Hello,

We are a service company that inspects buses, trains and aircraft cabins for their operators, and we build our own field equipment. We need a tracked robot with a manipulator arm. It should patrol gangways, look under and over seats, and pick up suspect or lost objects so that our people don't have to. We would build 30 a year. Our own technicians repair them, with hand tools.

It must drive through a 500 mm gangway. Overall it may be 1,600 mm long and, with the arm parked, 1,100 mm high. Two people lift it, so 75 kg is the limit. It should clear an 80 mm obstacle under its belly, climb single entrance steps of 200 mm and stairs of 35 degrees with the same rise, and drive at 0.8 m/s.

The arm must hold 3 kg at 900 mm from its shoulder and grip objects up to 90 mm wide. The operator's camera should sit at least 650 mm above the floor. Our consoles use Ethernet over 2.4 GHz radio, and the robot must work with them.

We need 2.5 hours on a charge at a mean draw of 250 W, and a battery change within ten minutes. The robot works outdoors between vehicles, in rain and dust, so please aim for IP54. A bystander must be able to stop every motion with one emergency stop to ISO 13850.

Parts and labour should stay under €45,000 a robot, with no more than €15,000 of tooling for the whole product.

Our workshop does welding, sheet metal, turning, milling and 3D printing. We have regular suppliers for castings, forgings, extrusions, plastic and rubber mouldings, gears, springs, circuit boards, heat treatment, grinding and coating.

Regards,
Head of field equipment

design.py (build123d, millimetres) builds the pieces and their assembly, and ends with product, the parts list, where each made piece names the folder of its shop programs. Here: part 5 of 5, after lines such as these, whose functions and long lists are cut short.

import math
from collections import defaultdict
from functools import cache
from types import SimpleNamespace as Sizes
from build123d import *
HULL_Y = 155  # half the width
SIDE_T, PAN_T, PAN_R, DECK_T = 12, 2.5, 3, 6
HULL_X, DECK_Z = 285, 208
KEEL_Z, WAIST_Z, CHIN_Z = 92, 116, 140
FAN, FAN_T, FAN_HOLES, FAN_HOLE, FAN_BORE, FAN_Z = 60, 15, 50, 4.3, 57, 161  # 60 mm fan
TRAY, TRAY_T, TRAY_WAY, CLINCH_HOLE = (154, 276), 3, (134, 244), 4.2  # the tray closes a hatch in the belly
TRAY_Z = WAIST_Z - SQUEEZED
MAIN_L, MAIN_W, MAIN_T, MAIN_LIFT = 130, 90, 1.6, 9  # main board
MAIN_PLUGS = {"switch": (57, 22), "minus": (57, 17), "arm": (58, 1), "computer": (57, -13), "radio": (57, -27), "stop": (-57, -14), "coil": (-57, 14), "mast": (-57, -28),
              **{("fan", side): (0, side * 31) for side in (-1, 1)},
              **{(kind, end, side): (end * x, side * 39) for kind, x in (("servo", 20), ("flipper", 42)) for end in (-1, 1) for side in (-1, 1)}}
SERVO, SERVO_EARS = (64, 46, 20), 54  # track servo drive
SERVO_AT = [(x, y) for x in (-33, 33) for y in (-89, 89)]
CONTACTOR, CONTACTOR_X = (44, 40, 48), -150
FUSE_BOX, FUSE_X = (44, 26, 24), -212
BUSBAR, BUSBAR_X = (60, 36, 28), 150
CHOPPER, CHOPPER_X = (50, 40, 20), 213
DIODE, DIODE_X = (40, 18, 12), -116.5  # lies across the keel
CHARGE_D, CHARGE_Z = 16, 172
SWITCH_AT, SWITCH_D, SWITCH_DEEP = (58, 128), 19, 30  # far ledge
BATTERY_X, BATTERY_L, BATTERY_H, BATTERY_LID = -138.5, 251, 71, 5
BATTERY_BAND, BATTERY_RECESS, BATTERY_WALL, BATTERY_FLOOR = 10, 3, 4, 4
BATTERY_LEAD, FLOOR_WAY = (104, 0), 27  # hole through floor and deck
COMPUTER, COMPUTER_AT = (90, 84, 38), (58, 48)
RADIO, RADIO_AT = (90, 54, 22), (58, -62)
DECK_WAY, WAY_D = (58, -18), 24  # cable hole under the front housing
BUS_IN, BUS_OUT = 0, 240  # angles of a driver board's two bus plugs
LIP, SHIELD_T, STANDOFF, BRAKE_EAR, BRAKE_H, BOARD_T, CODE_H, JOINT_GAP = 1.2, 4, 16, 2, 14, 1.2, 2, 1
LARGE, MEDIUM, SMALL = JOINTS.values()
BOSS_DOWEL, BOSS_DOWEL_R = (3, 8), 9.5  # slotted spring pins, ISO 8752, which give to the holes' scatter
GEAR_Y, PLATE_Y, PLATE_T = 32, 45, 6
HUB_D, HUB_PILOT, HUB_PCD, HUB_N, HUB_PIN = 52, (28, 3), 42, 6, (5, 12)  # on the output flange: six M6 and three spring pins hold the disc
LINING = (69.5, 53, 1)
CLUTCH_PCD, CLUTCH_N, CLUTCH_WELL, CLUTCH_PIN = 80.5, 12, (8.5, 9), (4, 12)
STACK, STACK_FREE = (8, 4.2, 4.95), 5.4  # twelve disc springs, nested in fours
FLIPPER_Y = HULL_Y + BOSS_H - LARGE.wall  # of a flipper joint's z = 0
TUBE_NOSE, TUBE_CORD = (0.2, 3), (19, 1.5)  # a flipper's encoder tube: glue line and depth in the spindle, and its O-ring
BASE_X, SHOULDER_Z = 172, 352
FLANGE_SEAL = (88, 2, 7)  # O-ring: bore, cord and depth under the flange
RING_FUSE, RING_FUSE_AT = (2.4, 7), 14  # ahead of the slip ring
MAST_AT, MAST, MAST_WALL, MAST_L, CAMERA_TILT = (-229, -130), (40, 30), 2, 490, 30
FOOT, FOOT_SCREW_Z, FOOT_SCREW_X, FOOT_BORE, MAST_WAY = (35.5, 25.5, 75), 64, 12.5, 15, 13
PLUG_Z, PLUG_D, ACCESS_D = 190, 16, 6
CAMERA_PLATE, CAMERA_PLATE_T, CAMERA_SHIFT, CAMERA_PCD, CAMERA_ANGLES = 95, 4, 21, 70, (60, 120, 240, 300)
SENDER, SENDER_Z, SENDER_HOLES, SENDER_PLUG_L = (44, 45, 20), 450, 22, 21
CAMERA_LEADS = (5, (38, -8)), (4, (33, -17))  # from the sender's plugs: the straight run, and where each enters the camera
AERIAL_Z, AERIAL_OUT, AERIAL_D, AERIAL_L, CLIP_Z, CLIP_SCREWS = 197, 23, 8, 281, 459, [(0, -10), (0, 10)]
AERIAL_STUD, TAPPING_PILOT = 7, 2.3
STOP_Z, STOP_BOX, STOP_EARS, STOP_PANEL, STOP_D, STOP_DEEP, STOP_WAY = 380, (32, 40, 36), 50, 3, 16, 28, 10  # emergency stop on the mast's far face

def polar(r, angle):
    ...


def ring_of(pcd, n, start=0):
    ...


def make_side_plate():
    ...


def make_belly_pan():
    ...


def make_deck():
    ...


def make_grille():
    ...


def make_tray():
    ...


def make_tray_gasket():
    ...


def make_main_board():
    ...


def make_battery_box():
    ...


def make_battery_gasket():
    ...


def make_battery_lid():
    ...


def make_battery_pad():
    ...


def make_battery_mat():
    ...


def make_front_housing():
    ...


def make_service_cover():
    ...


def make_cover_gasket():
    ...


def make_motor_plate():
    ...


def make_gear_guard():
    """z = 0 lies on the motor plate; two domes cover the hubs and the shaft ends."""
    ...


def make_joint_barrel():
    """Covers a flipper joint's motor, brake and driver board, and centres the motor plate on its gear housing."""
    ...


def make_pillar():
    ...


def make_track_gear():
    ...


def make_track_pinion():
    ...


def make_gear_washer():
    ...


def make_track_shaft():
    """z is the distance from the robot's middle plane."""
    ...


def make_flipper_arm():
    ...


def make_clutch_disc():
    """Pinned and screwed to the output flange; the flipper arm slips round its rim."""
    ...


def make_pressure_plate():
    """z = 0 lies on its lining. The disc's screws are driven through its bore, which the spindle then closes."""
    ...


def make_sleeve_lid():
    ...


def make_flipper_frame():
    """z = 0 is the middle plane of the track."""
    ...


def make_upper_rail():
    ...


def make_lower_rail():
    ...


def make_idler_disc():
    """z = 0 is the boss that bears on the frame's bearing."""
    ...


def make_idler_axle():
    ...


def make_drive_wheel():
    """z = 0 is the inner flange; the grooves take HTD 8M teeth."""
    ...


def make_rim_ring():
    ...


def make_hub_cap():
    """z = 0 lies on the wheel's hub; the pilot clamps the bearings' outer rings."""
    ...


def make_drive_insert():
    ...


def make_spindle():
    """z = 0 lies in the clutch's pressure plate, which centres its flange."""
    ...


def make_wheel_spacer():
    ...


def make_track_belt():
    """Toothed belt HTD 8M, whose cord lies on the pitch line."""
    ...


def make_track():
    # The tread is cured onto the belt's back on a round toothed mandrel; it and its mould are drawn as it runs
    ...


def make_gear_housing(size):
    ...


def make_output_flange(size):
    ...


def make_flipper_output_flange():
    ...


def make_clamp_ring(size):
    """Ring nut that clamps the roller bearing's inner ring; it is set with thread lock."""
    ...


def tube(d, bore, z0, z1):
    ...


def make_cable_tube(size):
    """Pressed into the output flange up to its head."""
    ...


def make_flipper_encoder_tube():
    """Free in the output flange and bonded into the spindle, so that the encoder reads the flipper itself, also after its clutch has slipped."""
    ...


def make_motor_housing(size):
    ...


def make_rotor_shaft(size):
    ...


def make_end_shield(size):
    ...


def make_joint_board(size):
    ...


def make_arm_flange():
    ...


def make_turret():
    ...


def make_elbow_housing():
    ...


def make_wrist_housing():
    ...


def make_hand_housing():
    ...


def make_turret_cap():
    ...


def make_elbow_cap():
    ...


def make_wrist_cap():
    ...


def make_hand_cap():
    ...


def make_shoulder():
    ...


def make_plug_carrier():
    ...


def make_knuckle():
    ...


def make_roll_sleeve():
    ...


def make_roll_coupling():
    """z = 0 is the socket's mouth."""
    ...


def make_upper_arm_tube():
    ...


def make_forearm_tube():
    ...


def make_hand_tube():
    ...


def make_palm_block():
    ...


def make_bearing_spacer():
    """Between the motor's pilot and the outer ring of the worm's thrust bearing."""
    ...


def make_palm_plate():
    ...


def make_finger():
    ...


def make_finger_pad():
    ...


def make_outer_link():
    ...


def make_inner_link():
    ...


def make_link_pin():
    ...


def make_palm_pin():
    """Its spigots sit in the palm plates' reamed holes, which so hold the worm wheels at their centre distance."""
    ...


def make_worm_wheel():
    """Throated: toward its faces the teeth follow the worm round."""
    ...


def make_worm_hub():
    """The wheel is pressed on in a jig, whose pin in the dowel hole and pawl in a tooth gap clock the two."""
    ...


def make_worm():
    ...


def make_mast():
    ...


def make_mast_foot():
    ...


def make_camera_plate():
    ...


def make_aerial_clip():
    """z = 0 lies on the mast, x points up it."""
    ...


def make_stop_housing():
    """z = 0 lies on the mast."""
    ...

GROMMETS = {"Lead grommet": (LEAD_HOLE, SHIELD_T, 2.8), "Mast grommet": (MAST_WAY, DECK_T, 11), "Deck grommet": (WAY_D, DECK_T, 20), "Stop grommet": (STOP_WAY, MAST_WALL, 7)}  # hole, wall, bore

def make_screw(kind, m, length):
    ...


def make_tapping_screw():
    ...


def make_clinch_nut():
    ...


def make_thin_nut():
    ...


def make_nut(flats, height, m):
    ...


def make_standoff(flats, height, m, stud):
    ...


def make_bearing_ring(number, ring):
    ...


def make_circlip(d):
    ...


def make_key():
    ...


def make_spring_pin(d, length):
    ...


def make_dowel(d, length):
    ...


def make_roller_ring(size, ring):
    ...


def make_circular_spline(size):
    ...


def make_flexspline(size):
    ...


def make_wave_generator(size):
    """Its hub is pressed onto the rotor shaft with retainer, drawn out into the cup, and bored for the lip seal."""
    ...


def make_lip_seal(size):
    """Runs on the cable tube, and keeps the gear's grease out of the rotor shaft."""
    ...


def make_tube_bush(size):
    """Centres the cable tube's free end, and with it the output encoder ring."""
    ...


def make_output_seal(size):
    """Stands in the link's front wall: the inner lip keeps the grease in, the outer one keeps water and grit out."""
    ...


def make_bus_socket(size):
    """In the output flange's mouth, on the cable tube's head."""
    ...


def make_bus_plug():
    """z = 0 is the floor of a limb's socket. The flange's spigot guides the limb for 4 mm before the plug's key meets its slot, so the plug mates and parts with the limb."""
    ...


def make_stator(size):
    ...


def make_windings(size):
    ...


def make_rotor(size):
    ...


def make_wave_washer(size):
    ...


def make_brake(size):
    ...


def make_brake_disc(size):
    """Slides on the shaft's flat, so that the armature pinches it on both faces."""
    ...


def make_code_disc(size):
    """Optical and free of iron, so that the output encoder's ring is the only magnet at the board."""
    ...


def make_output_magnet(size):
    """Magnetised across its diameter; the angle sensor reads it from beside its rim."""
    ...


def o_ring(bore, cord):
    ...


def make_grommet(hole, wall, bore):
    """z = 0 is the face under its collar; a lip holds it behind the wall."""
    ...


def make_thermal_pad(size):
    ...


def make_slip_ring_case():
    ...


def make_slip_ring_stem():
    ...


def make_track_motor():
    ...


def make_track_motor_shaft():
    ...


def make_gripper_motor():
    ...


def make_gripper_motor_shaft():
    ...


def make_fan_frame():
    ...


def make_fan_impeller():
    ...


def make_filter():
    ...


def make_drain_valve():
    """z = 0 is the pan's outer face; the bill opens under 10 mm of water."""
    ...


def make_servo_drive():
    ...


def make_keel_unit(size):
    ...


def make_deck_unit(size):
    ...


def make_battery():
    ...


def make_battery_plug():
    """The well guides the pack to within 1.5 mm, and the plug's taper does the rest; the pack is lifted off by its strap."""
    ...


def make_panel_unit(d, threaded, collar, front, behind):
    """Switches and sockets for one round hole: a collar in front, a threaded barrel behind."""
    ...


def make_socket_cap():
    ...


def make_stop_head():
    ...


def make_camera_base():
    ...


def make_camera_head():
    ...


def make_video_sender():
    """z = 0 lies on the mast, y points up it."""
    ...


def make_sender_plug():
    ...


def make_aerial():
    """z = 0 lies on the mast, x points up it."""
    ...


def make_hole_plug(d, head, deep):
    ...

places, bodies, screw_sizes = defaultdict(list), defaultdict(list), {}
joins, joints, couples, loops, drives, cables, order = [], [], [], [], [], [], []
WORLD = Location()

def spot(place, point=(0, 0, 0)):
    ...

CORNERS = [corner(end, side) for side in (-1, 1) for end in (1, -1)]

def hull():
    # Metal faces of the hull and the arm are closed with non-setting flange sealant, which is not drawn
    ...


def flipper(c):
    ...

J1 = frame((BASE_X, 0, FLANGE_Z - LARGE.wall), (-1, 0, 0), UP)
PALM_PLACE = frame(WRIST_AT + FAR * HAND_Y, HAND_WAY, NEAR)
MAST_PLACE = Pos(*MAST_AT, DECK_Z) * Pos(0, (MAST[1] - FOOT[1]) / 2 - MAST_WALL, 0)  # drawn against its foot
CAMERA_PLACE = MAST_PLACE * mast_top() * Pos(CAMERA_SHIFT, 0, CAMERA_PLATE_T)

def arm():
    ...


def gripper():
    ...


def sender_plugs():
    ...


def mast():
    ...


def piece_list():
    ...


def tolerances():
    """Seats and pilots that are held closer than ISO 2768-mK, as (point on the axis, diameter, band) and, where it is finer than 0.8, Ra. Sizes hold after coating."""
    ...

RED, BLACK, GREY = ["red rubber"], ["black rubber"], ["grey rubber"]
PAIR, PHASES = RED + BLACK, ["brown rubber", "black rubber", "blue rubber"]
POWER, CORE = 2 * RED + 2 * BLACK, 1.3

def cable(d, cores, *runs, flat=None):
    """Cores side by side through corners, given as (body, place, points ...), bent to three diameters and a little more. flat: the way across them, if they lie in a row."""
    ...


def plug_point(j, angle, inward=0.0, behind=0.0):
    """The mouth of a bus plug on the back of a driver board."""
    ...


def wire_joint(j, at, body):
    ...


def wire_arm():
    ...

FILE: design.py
def wire_hull():
    def lay(d, cores, *points, then=()):
        cable(d, cores, ("hull", WORLD, *points), *then)

    keel, board, pack, lead = KEEL_Z + PAN_T, TRAY_Z + MAIN_LIFT + MAIN_T, DECK_Z + BATTERY_FLOOR, BATTERY_X + BATTERY_LEAD[0]
    fuse, contactor, block, drive = keel + FUSE_BOX[2], keel + CONTACTOR[2], keel + BUSBAR[2], TRAY_Z + SERVO[2]
    lay(6, RED, (lead - 5, -3, pack), (lead - 5, -3, 180), (FUSE_X - 14, -3, 180), (FUSE_X - 14, -3, fuse))
    lay(6, RED, (FUSE_X + 10, 4, fuse), (FUSE_X + 10, 4, 165), (CONTACTOR_X - 10, 4, 165), (CONTACTOR_X - 10, 4, contactor))
    lay(6, RED, (CONTACTOR_X + 10, 4, contactor), (CONTACTOR_X + 10, 4, 168), (BUSBAR_X - 22, 4, 168), (BUSBAR_X - 22, 4, block))
    lay(6, BLACK, (lead + 4, -4, pack), (lead + 4, -4, 176), (BUSBAR_X - 22, -4, 176), (BUSBAR_X - 22, -4, block))
    lay(3, BLACK, (22 - HULL_X, 2, CHARGE_Z), (-245, 2, CHARGE_Z), (-215, 6, 189), (lead, 6, 189), (lead, 6, pack))
    lay(3, RED, (22 - HULL_X, -2, CHARGE_Z), (-245, -10, CHARGE_Z), (DIODE_X, -10, CHARGE_Z), (DIODE_X, -10, keel + DIODE[2]))
    lay(3, RED, (DIODE_X, 10, keel + DIODE[2]), (DIODE_X, 10, 151), (FUSE_X - 14, 10, 151), (FUSE_X - 14, 10, fuse))
    lay(1.7, PAIR, (BUSBAR_X + 26, 0, block), (BUSBAR_X + 26, 0, 135), (CHOPPER_X - 15, 0, 135), (CHOPPER_X - 15, 0, keel + CHOPPER[2]))
    lay(3, RED, (FUSE_X + 14, -7, fuse), (FUSE_X + 14, -7, 156), (-100, -14, 156), (-50, 22, 156), (-50, 52, 156), (SWITCH_AT[0] - 16, 52, 156), (SWITCH_AT[0] - 4, SWITCH_AT[1], 163), (SWITCH_AT[0] - 4, SWITCH_AT[1], DECK_Z - SWITCH_DEEP))
    lay(3, RED, (SWITCH_AT[0] + 4, SWITCH_AT[1], DECK_Z - SWITCH_DEEP), (SWITCH_AT[0] + 4, SWITCH_AT[1], 160), (*MAIN_PLUGS["switch"], 160), (*MAIN_PLUGS["switch"], board))
    lay(3, BLACK, (BUSBAR_X - 14, 0, block), (BUSBAR_X - 14, 0, 159), (*MAIN_PLUGS["minus"], 159), (*MAIN_PLUGS["minus"], board))
    lay(3, GREY, (*MAIN_PLUGS["coil"], board), (*MAIN_PLUGS["coil"], 161), (CONTACTOR_X + 16, 15, 161), (CONTACTOR_X + 16, 15, contactor))
    for side in (-1, 1):
        lay(1.4, PAIR, (*MAIN_PLUGS["fan", side], board), (*MAIN_PLUGS["fan", side], FAN_Z), (0, side * 90, FAN_Z), (16, side * 115, FAN_Z + 27), (16, side * (HULL_Y - SIDE_T - FAN_T), FAN_Z + 27))
    for c in CORNERS:
        end, side, (x, y) = c.end, c.side, (abs(v) for v in SERVO_AT[0])
        lane, rise = side * (9 if end < 0 else 15), 178 if end < 0 else 170
        lay(3.4, PAIR, (BUSBAR_X - 6, lane, block), (BUSBAR_X - 6, lane, rise), (end * (x + 12), lane, rise), (end * (x + 12), side * (y - 12), rise), (end * (x + 12), side * (y - 12), drive))
        lay(3.4, PHASES, (end * (x + 24), side * (y + 2), drive), (end * (x + 24), side * (y + 2), 165), (end * 79.6, side * (y + 2), 165))
        lay(4.5, GREY, (end * x, side * (y + 16), drive), (end * x, side * (y + 16), 170), (end * 81, side * (y + 16), 170))
        lay(2, GREY, (*MAIN_PLUGS["servo", end, side], board), (*MAIN_PLUGS["servo", end, side], 165), (end * (x - 16), side * (y - 14), 165), (end * (x - 16), side * (y - 14), drive))
        wire_joint(LARGE, c.joint, "hull")
        for d, cores, start, top, lane, angle in ((CORE, POWER, (BUSBAR_X + 14 + 9 * end, side * 13), block, 21, 0), (2, GREY, MAIN_PLUGS["flipper", end, side], board, 25, -9)):
            mouth, gap = plug_point(LARGE, BUS_IN + angle * end * side), PLATE_Y + PLATE_T + 4 - FLIPPER_Y
            outside = (*polar(59, BUS_IN + angle * end * side), gap)
            lay(d, cores, (*start, top), (*start, 172), *[(end * 68, side * lane, 172)] * (top == board), (end * 200, side * lane, 172), then=[("hull", c.joint, (*outside[:2], gap - 55 + lane), outside, (*mouth[:2], gap))])
    mouth = plug_point(LARGE, BUS_IN)
    lay(CORE, POWER, (BUSBAR_X - 5, 0, block), then=[("hull", J1, mouth)])
    lay(2, GREY, (*MAIN_PLUGS["arm"], board), (*MAIN_PLUGS["arm"], 163), (BASE_X - mouth[0], 8, 163), then=[("hull", J1, (mouth[0], -3, mouth[2]))])

    (x, y), computer, radio = DECK_WAY, COMPUTER_AT[1] - COMPUTER[1] / 2, RADIO_AT[1] + RADIO[1] / 2
    lay(3, GREY, (*MAIN_PLUGS["computer"], board), (*MAIN_PLUGS["computer"], 160), (x + 5, y + 4, 195), (x + 5, y + 4, DECK_Z + 24), (x + 5, computer, DECK_Z + 24))
    lay(3, BLACK, (*MAIN_PLUGS["radio"], board), (*MAIN_PLUGS["radio"], 160), (x + 5, y - 3, 195), (x + 5, y - 3, DECK_Z + 14), (x + 5, radio, DECK_Z + 14))
    lay(3, GREY, (x + 30, computer, DECK_Z + 12), (x + 30, radio, DECK_Z + 12))
    from_front = lambda sx, sy, z: [(sx, sy, DECK_Z + 14), (sx, y + (-3 if sy < y else 2), DECK_Z + 14), (sx, y + (-3 if sy < y else 2), z), (0, y, z)]
    from_board = lambda plug, dx, z: [(MAIN_PLUGS[plug][0] + dx, MAIN_PLUGS[plug][1], level) for level in (board, z)]
    leads = ((from_front(x - 5, radio, 195), lambda p: [("hull", MAST_PLACE, (*p, AERIAL_Z), (AERIAL_STUD - MAST[0] / 2, 1, AERIAL_Z))]),
             (from_board("mast", -2, 192), lambda p: [("hull", MAST_PLACE, (*p, MAST_L - 12)), ("hull", CAMERA_PLACE, (6 - CAMERA_SHIFT, 0, -CAMERA_PLATE_T), (6 - CAMERA_SHIFT, 0, 0))]),
             (from_front(x - 7, computer, 189), lambda p: [("hull", MAST_PLACE, (*p, SENDER_Z - 2), (-1.6, -MAST[1] / 2, SENDER_Z - 2))]),
             (from_board("mast", 2, 186), lambda p: [("hull", MAST_PLACE, (*p, SENDER_Z + 2), (1.6, -MAST[1] / 2, SENDER_Z + 2))]),
             (from_board("stop", 0, 183), lambda p: [("hull", MAST_PLACE, (*p, STOP_Z), (0, MAST[1] / 2 + STOP_BOX[2] - STOP_DEEP, STOP_Z))]))
    for (dx, dy), (start, end) in zip(ring_of(5.6, len(leads), 126), leads):  # aerial, camera's supply, sender's Ethernet and supply, stop button
        (_, lane, z), turn = start[-1], dx + dy / 2 - 252
        lay(3, BLACK, *start, *[(-75, -18, z)] * (lane < -20), (turn, max(lane, -18), z), (turn, -95, z), (MAST_AT[0] + dx, MAST_AT[1] + dy, z), (MAST_AT[0] + dx, MAST_AT[1] + dy, DECK_Z + FOOT[2] + 5), then=end((dx, dy)))
    for plug, finish, (reach, gland) in zip(sender_plugs(), (BLACK, ["white rubber"]), CAMERA_LEADS):
        cable(2, finish, ("hull", plug, (0, 0, SENDER_PLUG_L), (0, 0, SENDER_PLUG_L + reach)), ("hull", CAMERA_PLACE, (*gland, -CAMERA_PLATE_T - 1), (*gland, 0)))


def copies(piece, shape):
    return [place * shape for place in places[piece]]


if __name__ == "__main__":
    hull()
    for each in CORNERS:
        flipper(each)
    arm()
    gripper()
    mast()
    wire_hull()
    wire_arm()
    assembly = Compound(children=[
        *copies("Belly pan", make_belly_pan()),  # Belly pan
        *copies("Clinch nut", make_clinch_nut()),  # Clinch nut
        *copies("Contactor", make_keel_unit(CONTACTOR)),  # Contactor
        *copies("Main fuse", make_keel_unit(FUSE_BOX)),  # Main fuse
        *copies("Distribution block", make_keel_unit(BUSBAR)),  # Distribution block
        *copies("Brake chopper", make_keel_unit(CHOPPER)),  # Brake chopper
        *copies("Charging diode", make_keel_unit(DIODE)),  # Charging diode
        *copies("Drain valve", make_drain_valve()),  # Drain valve
        *copies("Charging socket", make_panel_unit(CHARGE_D, 13, 21, 3, 22)),  # Charging socket
        *copies("Socket cap", make_socket_cap()),  # Socket cap
        *copies("Socket nut", make_nut(19, 2.5, CHARGE_D)),  # Socket nut
        *copies("Side plate", make_side_plate()),  # Side plate
        *copies("Large gear housing", make_gear_housing("Large")),  # Large gear housing
        *copies("Large roller bearing inner ring", make_roller_ring("Large", "inner")),  # Large roller bearing inner ring
        *copies("Large roller bearing outer ring", make_roller_ring("Large", "outer")),  # Large roller bearing outer ring
        *copies("Large output flange", make_output_flange("Large")),  # Large output flange
        *copies("Large cable tube", make_cable_tube("Large")),  # Large cable tube
        *copies("Flipper output flange", make_flipper_output_flange()),  # Flipper output flange
        *copies("Flipper encoder tube", make_flipper_encoder_tube()),  # Flipper encoder tube
        *copies("Tube O-ring", o_ring(*TUBE_CORD)),  # Tube O-ring
        *copies("Large output seal", make_output_seal("Large")),  # Large output seal
        *copies("Large clamp ring", make_clamp_ring("Large")),  # Large clamp ring
        *copies("Large flexspline", make_flexspline("Large")),  # Large flexspline
        *copies("Joint barrel", make_joint_barrel()),  # Joint barrel
        *copies("Large circular spline", make_circular_spline("Large")),  # Large circular spline
        *copies("Large motor housing", make_motor_housing("Large")),  # Large motor housing
        *copies("Large stator", make_stator("Large")),  # Large stator
        *copies("Large windings", make_windings("Large")),  # Large windings
        *copies("Large rotor shaft", make_rotor_shaft("Large")),  # Large rotor shaft
        *copies("Large tube bush", make_tube_bush("Large")),  # Large tube bush
        *copies("Large rotor", make_rotor("Large")),  # Large rotor
        *copies("Bearing 6705 inner ring", make_bearing_ring(6705, "inner")),  # Bearing 6705 inner ring
        *copies("Bearing 6705 outer ring", make_bearing_ring(6705, "outer")),  # Bearing 6705 outer ring
        *copies("Bearing 6805 inner ring", make_bearing_ring(6805, "inner")),  # Bearing 6805 inner ring
        *copies("Bearing 6805 outer ring", make_bearing_ring(6805, "outer")),  # Bearing 6805 outer ring
        *copies("Large wave washer", make_wave_washer("Large")),  # Large wave washer
        *copies("Large end shield", make_end_shield("Large")),  # Large end shield
        *copies("Lead grommet", make_grommet(*GROMMETS["Lead grommet"])),  # Lead grommet
        *copies("Large brake", make_brake("Large")),  # Large brake
        *copies("Large brake disc", make_brake_disc("Large")),  # Large brake disc
        *copies("Large motor encoder ring", make_code_disc("Large")),  # Large motor encoder ring
        *copies("Board post", make_standoff(5, STANDOFF, 2.5, 6)),  # Board post
        *copies("Large thermal pad", make_thermal_pad("Large")),  # Large thermal pad
        *copies("Large driver board", make_joint_board("Large")),  # Large driver board
        *copies("Large wave generator", make_wave_generator("Large")),  # Large wave generator
        *copies("Large lip seal", make_lip_seal("Large")),  # Large lip seal
        *copies("Large bus socket", make_bus_socket("Large")),  # Large bus socket
        *copies("Bus plug", make_bus_plug()),  # Bus plug
        *copies("Large output encoder ring", make_output_magnet("Large")),  # Large output encoder ring
        *copies("Track shaft", make_track_shaft()),  # Track shaft
        *copies("Pillar", make_pillar()),  # Pillar
        *copies("Motor plate", make_motor_plate()),  # Motor plate
        *copies("Bearing 6802 inner ring", make_bearing_ring(6802, "inner")),  # Bearing 6802 inner ring
        *copies("Bearing 6802 outer ring", make_bearing_ring(6802, "outer")),  # Bearing 6802 outer ring
        *copies("Track motor", make_track_motor()),  # Track motor
        *copies("Track motor shaft", make_track_motor_shaft()),  # Track motor shaft
        *copies("Gear washer", make_gear_washer()),  # Gear washer
        *copies("Key", make_key()),  # Key
        *copies("Track gear", make_track_gear()),  # Track gear
        *copies("Circlip 15", make_circlip(15)),  # Circlip 15
        *copies("Track pinion", make_track_pinion()),  # Track pinion
        *copies("Gear guard", make_gear_guard()),  # Gear guard
        *copies("Fan frame", make_fan_frame()),  # Fan frame
        *copies("Fan impeller", make_fan_impeller()),  # Fan impeller
        *copies("Filter mat", make_filter()),  # Filter mat
        *copies("Grille", make_grille()),  # Grille
        *copies("Lock nut M4", make_nut(7, 5, 4)),  # Lock nut M4
        *copies("Deck", make_deck()),  # Deck
        *copies("Mast grommet", make_grommet(*GROMMETS["Mast grommet"])),  # Mast grommet
        *copies("Deck grommet", make_grommet(*GROMMETS["Deck grommet"])),  # Deck grommet
        *copies("Computer", make_deck_unit(COMPUTER)),  # Computer
        *copies("Radio", make_deck_unit(RADIO)),  # Radio
        *copies("Front housing", make_front_housing()),  # Front housing
        *copies("Battery box", make_battery_box()),  # Battery box
        *copies("Battery plug", make_battery_plug()),  # Battery plug
        *copies("Mast foot", make_mast_foot()),  # Mast foot
        *copies("Emergency stop", make_panel_unit(STOP_D, 9.5, 20, 5, STOP_DEEP)),  # Emergency stop
        *copies("Emergency stop head", make_stop_head()),  # Emergency stop head
        *copies("Main switch", make_panel_unit(SWITCH_D, 16, 22, 2, SWITCH_DEEP)),  # Main switch
        *copies("Emergency stop nut", tube(20, STOP_D, 0, 4)),  # Emergency stop nut
        *copies("Switch nut", make_nut(22, 3, SWITCH_D)),  # Switch nut
        *copies("Tray", make_tray()),  # Tray
        *copies("Main board post", tube(CLINCH_HOLE, 3, 0, TRAY_T + MAIN_LIFT)),  # Main board post
        *copies("Track servo drive", make_servo_drive()),  # Track servo drive
        *copies("Main board", make_main_board()),  # Main board
        *copies("Tray gasket", make_tray_gasket()),  # Tray gasket
        *copies("Battery mat", make_battery_mat()),  # Battery mat
        *copies("Battery", make_battery()),  # Battery
        *copies("Battery gasket", make_battery_gasket()),  # Battery gasket
        *copies("Battery lid", make_battery_lid()),  # Battery lid
        *copies("Battery pad", make_battery_pad()),  # Battery pad
        *copies("Cover gasket", make_cover_gasket()),  # Cover gasket
        *copies("Service cover", make_service_cover()),  # Service cover
        *copies("Flipper arm", make_flipper_arm()),  # Flipper arm
        *copies("Clutch lining", tube(*LINING[:2], 0, LINING[2])),  # Clutch lining
        *copies("Clutch disc", make_clutch_disc()),  # Clutch disc
        *copies("Pressure plate", make_pressure_plate()),  # Pressure plate
        *copies("Clutch dowel", make_dowel(*CLUTCH_PIN)),  # Clutch dowel
        *copies("Clutch spring", tube(*STACK[:2], 0, STACK[2])),  # Clutch spring
        *copies("Hub pin", make_spring_pin(*HUB_PIN)),  # Hub pin
        *copies("Spindle", make_spindle()),  # Spindle
        *copies("Flipper frame", make_flipper_frame()),  # Flipper frame
        *copies("Upper rail", make_upper_rail()),  # Upper rail
        *copies("Lower rail", make_lower_rail()),  # Lower rail
        *copies("Bearing 3001 inner ring", make_bearing_ring(3001, "inner")),  # Bearing 3001 inner ring
        *copies("Bearing 3001 outer ring", make_bearing_ring(3001, "outer")),  # Bearing 3001 outer ring
        *copies("Idler axle", make_idler_axle()),  # Idler axle
        *copies("Idler disc", make_idler_disc()),  # Idler disc
        *copies("Sleeve lid", make_sleeve_lid()),  # Sleeve lid
        *copies("Tension lock nut", make_thin_nut()),  # Tension lock nut
        *copies("Drive wheel", make_drive_wheel()),  # Drive wheel
        *copies("Wheel spacer", make_wheel_spacer()),  # Wheel spacer
        *copies("Circlip 25", make_circlip(25)),  # Circlip 25
        *copies("Track belt", make_track_belt()),  # Track belt
        *copies("Track", make_track()),  # Track
        *copies("Rim ring", make_rim_ring()),  # Rim ring
        *copies("Hub cap", make_hub_cap()),  # Hub cap
        *copies("Drive insert", make_drive_insert()),  # Drive insert
        *copies("Arm flange", make_arm_flange()),  # Arm flange
        *copies("Flange O-ring", o_ring(*FLANGE_SEAL[:2])),  # Flange O-ring
        *copies("Turret", make_turret()),  # Turret
        *copies("Turret cap", make_turret_cap()),  # Turret cap
        *copies("Shoulder", make_shoulder()),  # Shoulder
        *copies("Plug carrier", make_plug_carrier()),  # Plug carrier
        *copies("Upper arm tube", make_upper_arm_tube()),  # Upper arm tube
        *copies("Elbow housing", make_elbow_housing()),  # Elbow housing
        *copies("Medium gear housing", make_gear_housing("Medium")),  # Medium gear housing
        *copies("Medium roller bearing inner ring", make_roller_ring("Medium", "inner")),  # Medium roller bearing inner ring
        *copies("Medium roller bearing outer ring", make_roller_ring("Medium", "outer")),  # Medium roller bearing outer ring
        *copies("Medium output flange", make_output_flange("Medium")),  # Medium output flange
        *copies("Boss dowel", make_spring_pin(*BOSS_DOWEL)),  # Boss dowel
        *copies("Medium cable tube", make_cable_tube("Medium")),  # Medium cable tube
        *copies("Medium output seal", make_output_seal("Medium")),  # Medium output seal
        *copies("Medium clamp ring", make_clamp_ring("Medium")),  # Medium clamp ring
        *copies("Medium flexspline", make_flexspline("Medium")),  # Medium flexspline
        *copies("Medium circular spline", make_circular_spline("Medium")),  # Medium circular spline
        *copies("Medium motor housing", make_motor_housing("Medium")),  # Medium motor housing
        *copies("Medium stator", make_stator("Medium")),  # Medium stator
        *copies("Medium windings", make_windings("Medium")),  # Medium windings
        *copies("Medium rotor shaft", make_rotor_shaft("Medium")),  # Medium rotor shaft
        *copies("Medium rotor", make_rotor("Medium")),  # Medium rotor
        *copies("Medium wave washer", make_wave_washer("Medium")),  # Medium wave washer
        *copies("Medium end shield", make_end_shield("Medium")),  # Medium end shield
        *copies("Medium brake", make_brake("Medium")),  # Medium brake
        *copies("Medium brake disc", make_brake_disc("Medium")),  # Medium brake disc
        *copies("Medium motor encoder ring", make_code_disc("Medium")),  # Medium motor encoder ring
        *copies("Small thermal pad", make_thermal_pad("Small")),  # Small thermal pad
        *copies("Small driver board", make_joint_board("Small")),  # Small driver board
        *copies("Medium wave generator", make_wave_generator("Medium")),  # Medium wave generator
        *copies("Medium output encoder ring", make_output_magnet("Medium")),  # Medium output encoder ring
        *copies("Elbow cap", make_elbow_cap()),  # Elbow cap
        *copies("Roll sleeve", make_roll_sleeve()),  # Roll sleeve
        *copies("Small gear housing", make_gear_housing("Small")),  # Small gear housing
        *copies("Small roller bearing inner ring", make_roller_ring("Small", "inner")),  # Small roller bearing inner ring
        *copies("Small roller bearing outer ring", make_roller_ring("Small", "outer")),  # Small roller bearing outer ring
        *copies("Small output flange", make_output_flange("Small")),  # Small output flange
        *copies("Small cable tube", make_cable_tube("Small")),  # Small cable tube
        *copies("Small output seal", make_output_seal("Small")),  # Small output seal
        *copies("Small clamp ring", make_clamp_ring("Small")),  # Small clamp ring
        *copies("Small flexspline", make_flexspline("Small")),  # Small flexspline
        *copies("Small circular spline", make_circular_spline("Small")),  # Small circular spline
        *copies("Small motor housing", make_motor_housing("Small")),  # Small motor housing
        *copies("Small stator", make_stator("Small")),  # Small stator
        *copies("Small windings", make_windings("Small")),  # Small windings
        *copies("Small rotor shaft", make_rotor_shaft("Small")),  # Small rotor shaft
        *copies("Small tube bush", make_tube_bush("Small")),  # Small tube bush
        *copies("Small rotor", make_rotor("Small")),  # Small rotor
        *copies("Bearing 6801 inner ring", make_bearing_ring(6801, "inner")),  # Bearing 6801 inner ring
        *copies("Bearing 6801 outer ring", make_bearing_ring(6801, "outer")),  # Bearing 6801 outer ring
        *copies("Small wave washer", make_wave_washer("Small")),  # Small wave washer
        *copies("Small end shield", make_end_shield("Small")),  # Small end shield
        *copies("Small brake", make_brake("Small")),  # Small brake
        *copies("Small brake disc", make_brake_disc("Small")),  # Small brake disc
        *copies("Small motor encoder ring", make_code_disc("Small")),  # Small motor encoder ring
        *copies("Small wave generator", make_wave_generator("Small")),  # Small wave generator
        *copies("Small lip seal", make_lip_seal("Small")),  # Small lip seal
        *copies("Small bus socket", make_bus_socket("Small")),  # Small bus socket
        *copies("Small output encoder ring", make_output_magnet("Small")),  # Small output encoder ring
        *copies("Knuckle", make_knuckle()),  # Knuckle
        *copies("Roll coupling", make_roll_coupling()),  # Roll coupling
        *copies("Forearm tube", make_forearm_tube()),  # Forearm tube
        *copies("Wrist housing", make_wrist_housing()),  # Wrist housing
        *copies("Wrist cap", make_wrist_cap()),  # Wrist cap
        *copies("Hand housing", make_hand_housing()),  # Hand housing
        *copies("Hand cap", make_hand_cap()),  # Hand cap
        *copies("Slip ring fuse", make_dowel(*RING_FUSE)),  # Slip ring fuse
        *copies("Slip ring stem", make_slip_ring_stem()),  # Slip ring stem
        *copies("Slip ring case", make_slip_ring_case()),  # Slip ring case
        *copies("Hand tube", make_hand_tube()),  # Hand tube
        *copies("Palm block", make_palm_block()),  # Palm block
        *copies("Bearing 3801 inner ring", make_bearing_ring(3801, "inner")),  # Bearing 3801 inner ring
        *copies("Bearing 3801 outer ring", make_bearing_ring(3801, "outer")),  # Bearing 3801 outer ring
        *copies("Bearing 688 inner ring", make_bearing_ring(688, "inner")),  # Bearing 688 inner ring
        *copies("Bearing 688 outer ring", make_bearing_ring(688, "outer")),  # Bearing 688 outer ring
        *copies("Bearing spacer", make_bearing_spacer()),  # Bearing spacer
        *copies("Worm", make_worm()),  # Worm
        *copies("Circlip 12", make_circlip(12)),  # Circlip 12
        *copies("Gripper motor", make_gripper_motor()),  # Gripper motor
        *copies("Gripper motor shaft", make_gripper_motor_shaft()),  # Gripper motor shaft
        *copies("Link pin", make_link_pin()),  # Link pin
        *copies("Palm pin", make_palm_pin()),  # Palm pin
        *copies("Worm wheel", make_worm_wheel()),  # Worm wheel
        *copies("Worm hub", make_worm_hub()),  # Worm hub
        *copies("Dowel", make_dowel(3, 18)),  # Dowel
        *copies("Finger", make_finger()),  # Finger
        *copies("Finger pad", make_finger_pad()),  # Finger pad
        *copies("Inner link", make_inner_link()),  # Inner link
        *copies("Outer link", make_outer_link()),  # Outer link
        *copies("Palm plate", make_palm_plate()),  # Palm plate
        *copies("Mast", make_mast()),  # Mast
        *copies("Camera plate", make_camera_plate()),  # Camera plate
        *copies("Camera base", make_camera_base()),  # Camera base
        *copies("Camera head", make_camera_head()),  # Camera head
        *copies("Video sender", make_video_sender()),  # Video sender
        *copies("Sender plug", make_sender_plug()),  # Sender plug
        *copies("Access plug", make_hole_plug(ACCESS_D, 8.5, 7)),  # Access plug
        *copies("Stop grommet", make_grommet(*GROMMETS["Stop grommet"])),  # Stop grommet
        *copies("Stop housing", make_stop_housing()),  # Stop housing
        *copies("Aerial", make_aerial()),  # Aerial
        *copies("Aerial nut", make_thin_nut()),  # Aerial nut
        *copies("Aerial clip", make_aerial_clip()),  # Aerial clip
        *copies("Tapping screw", make_tapping_screw()),  # Tapping screw
        *copies("Hole plug", make_hole_plug(PLUG_D, 20, 9)),  # Hole plug
        *copies("Button screw M3x6 with thread lock", make_screw("Button screw", 3, 6)),  # Button screw M3x6 with thread lock
        *copies("Button screw M3x8 with thread lock", make_screw("Button screw", 3, 8)),  # Button screw M3x8 with thread lock
        *copies("Button screw M3x10 with thread lock", make_screw("Button screw", 3, 10)),  # Button screw M3x10 with thread lock
        *copies("Stainless button screw M4x5 with thread lock", make_screw("Button screw", 4, 5)),  # Stainless button screw M4x5 with thread lock
        *copies("Button screw M4x8 with thread lock", make_screw("Button screw", 4, 8)),  # Button screw M4x8 with thread lock
        *copies("Stainless button screw M4x8 with thread lock", make_screw("Button screw", 4, 8)),  # Stainless button screw M4x8 with thread lock
        *copies("Button screw M4x10 with thread lock", make_screw("Button screw", 4, 10)),  # Button screw M4x10 with thread lock
        *copies("Button screw M4x12 with thread lock", make_screw("Button screw", 4, 12)),  # Button screw M4x12 with thread lock
        *copies("Button screw M4x35", make_screw("Button screw", 4, 35)),  # Button screw M4x35
        *copies("Button screw M5x16 with thread lock", make_screw("Button screw", 5, 16)),  # Button screw M5x16 with thread lock
        *copies("Stainless button screw M6x10 with thread lock", make_screw("Button screw", 6, 10)),  # Stainless button screw M6x10 with thread lock
        *copies("Cap screw M2.5x5 with thread lock", make_screw("Cap screw", 2.5, 5)),  # Cap screw M2.5x5 with thread lock
        *copies("Cap screw M3x8 with thread lock", make_screw("Cap screw", 3, 8)),  # Cap screw M3x8 with thread lock
        *copies("Cap screw M3x10 with thread lock", make_screw("Cap screw", 3, 10)),  # Cap screw M3x10 with thread lock
        *copies("Cap screw M3x16 with thread lock", make_screw("Cap screw", 3, 16)),  # Cap screw M3x16 with thread lock
        *copies("Cap screw M3x40 with thread lock", make_screw("Cap screw", 3, 40)),  # Cap screw M3x40 with thread lock
        *copies("Cap screw M3x45 with thread lock", make_screw("Cap screw", 3, 45)),  # Cap screw M3x45 with thread lock
        *copies("Cap screw M4x10 with thread lock", make_screw("Cap screw", 4, 10)),  # Cap screw M4x10 with thread lock
        *copies("Cap screw M4x12 with thread lock", make_screw("Cap screw", 4, 12)),  # Cap screw M4x12 with thread lock
        *copies("Cap screw M4x14 with thread lock", make_screw("Cap screw", 4, 14)),  # Cap screw M4x14 with thread lock
        *copies("Cap screw M4x16 with thread lock", make_screw("Cap screw", 4, 16)),  # Cap screw M4x16 with thread lock
        *copies("Cap screw M4x55 with thread lock", make_screw("Cap screw", 4, 55)),  # Cap screw M4x55 with thread lock
        *copies("Cap screw M5x10 with thread lock", make_screw("Cap screw", 5, 10)),  # Cap screw M5x10 with thread lock
        *copies("Stainless cap screw M5x65 with thread lock", make_screw("Cap screw", 5, 65)),  # Stainless cap screw M5x65 with thread lock
        *copies("Cap screw M6x12 with thread lock", make_screw("Cap screw", 6, 12)),  # Cap screw M6x12 with thread lock
        *copies("Stainless cap screw M6x12 with thread lock", make_screw("Cap screw", 6, 12)),  # Stainless cap screw M6x12 with thread lock
        *copies("Cap screw M6x16 with thread lock", make_screw("Cap screw", 6, 16)),  # Cap screw M6x16 with thread lock
        *copies("Countersunk screw M3x6 with thread lock", make_screw("Countersunk screw", 3, 6)),  # Countersunk screw M3x6 with thread lock
        *copies("Countersunk screw M3x8 with thread lock", make_screw("Countersunk screw", 3, 8)),  # Countersunk screw M3x8 with thread lock
        *copies("Countersunk screw M3x12 with thread lock", make_screw("Countersunk screw", 3, 12)),  # Countersunk screw M3x12 with thread lock
        *copies("Countersunk screw M4x10 with thread lock", make_screw("Countersunk screw", 4, 10)),  # Countersunk screw M4x10 with thread lock
        *copies("Countersunk screw M4x12 with thread lock", make_screw("Countersunk screw", 4, 12)),  # Countersunk screw M4x12 with thread lock
        *copies("Countersunk screw M5x12 with thread lock", make_screw("Countersunk screw", 5, 12)),  # Countersunk screw M5x12 with thread lock
        *copies("Countersunk screw M5x16 with thread lock", make_screw("Countersunk screw", 5, 16)),  # Countersunk screw M5x16 with thread lock
        *copies("Countersunk screw M5x20 with thread lock", make_screw("Countersunk screw", 5, 20)),  # Countersunk screw M5x20 with thread lock
        *copies("Set screw M3x4 with thread lock", make_screw("Set screw", 3, 4)),  # Set screw M3x4 with thread lock
        *copies("Set screw M8x30", make_screw("Set screw", 8, 30)),  # Set screw M8x30
    ])
    product = {
        "name": "Four-flipper tracked robot with manipulator arm",
        "yearly": 30,
        "pieces": piece_list(),
        "bodies": dict(bodies),
        "joins": joins,
        "joints": sorted(joints, key=lambda j: list(bodies).index(j["on"])),
        "couples": couples,
        "loops": loops,
        "drives": drives,
        "tools": [{"on": "Finger-1", "at": spot(PALM_PLACE, (250, 18.6, 0)), "payload_kg": 3}],
        "cables": cables,
        "order": order,
        "tolerances": tolerances(),
        "show": [
            {"move": {**{f"{c.name} track": 360 for c in CORNERS}, **{f"{c.name} flipper": 25 for c in CORNERS if c.end > 0}}, "seconds": 1.4},
            {"move": {**{f"{c.name} flipper": 0 for c in CORNERS}, "shoulder": 78, "wrist pitch": 5, "gripper": -1500}, "seconds": 1.5},
            {"move": {"gripper": -200}, "seconds": 0.5},
            {"move": {"shoulder": 30, "elbow": -25, "base": 60, "forearm roll": 70, "wrist pitch": -30, "tool roll": 180}, "seconds": 1.4},
            {"move": {"shoulder": 0, "elbow": 0, "base": 0, "forearm roll": 0, "wrist pitch": 0, "tool roll": 0, **{f"{c.name} flipper": 20 for c in CORNERS if c.end < 0}}, "seconds": 1.4},
        ],
        "spec": {"size": [1436, 450, 973], "grams": 60000, "volts": 25.9, "watts": 250, "run_hours": 2.5, "use": "vehicle, outdoor"},
    }
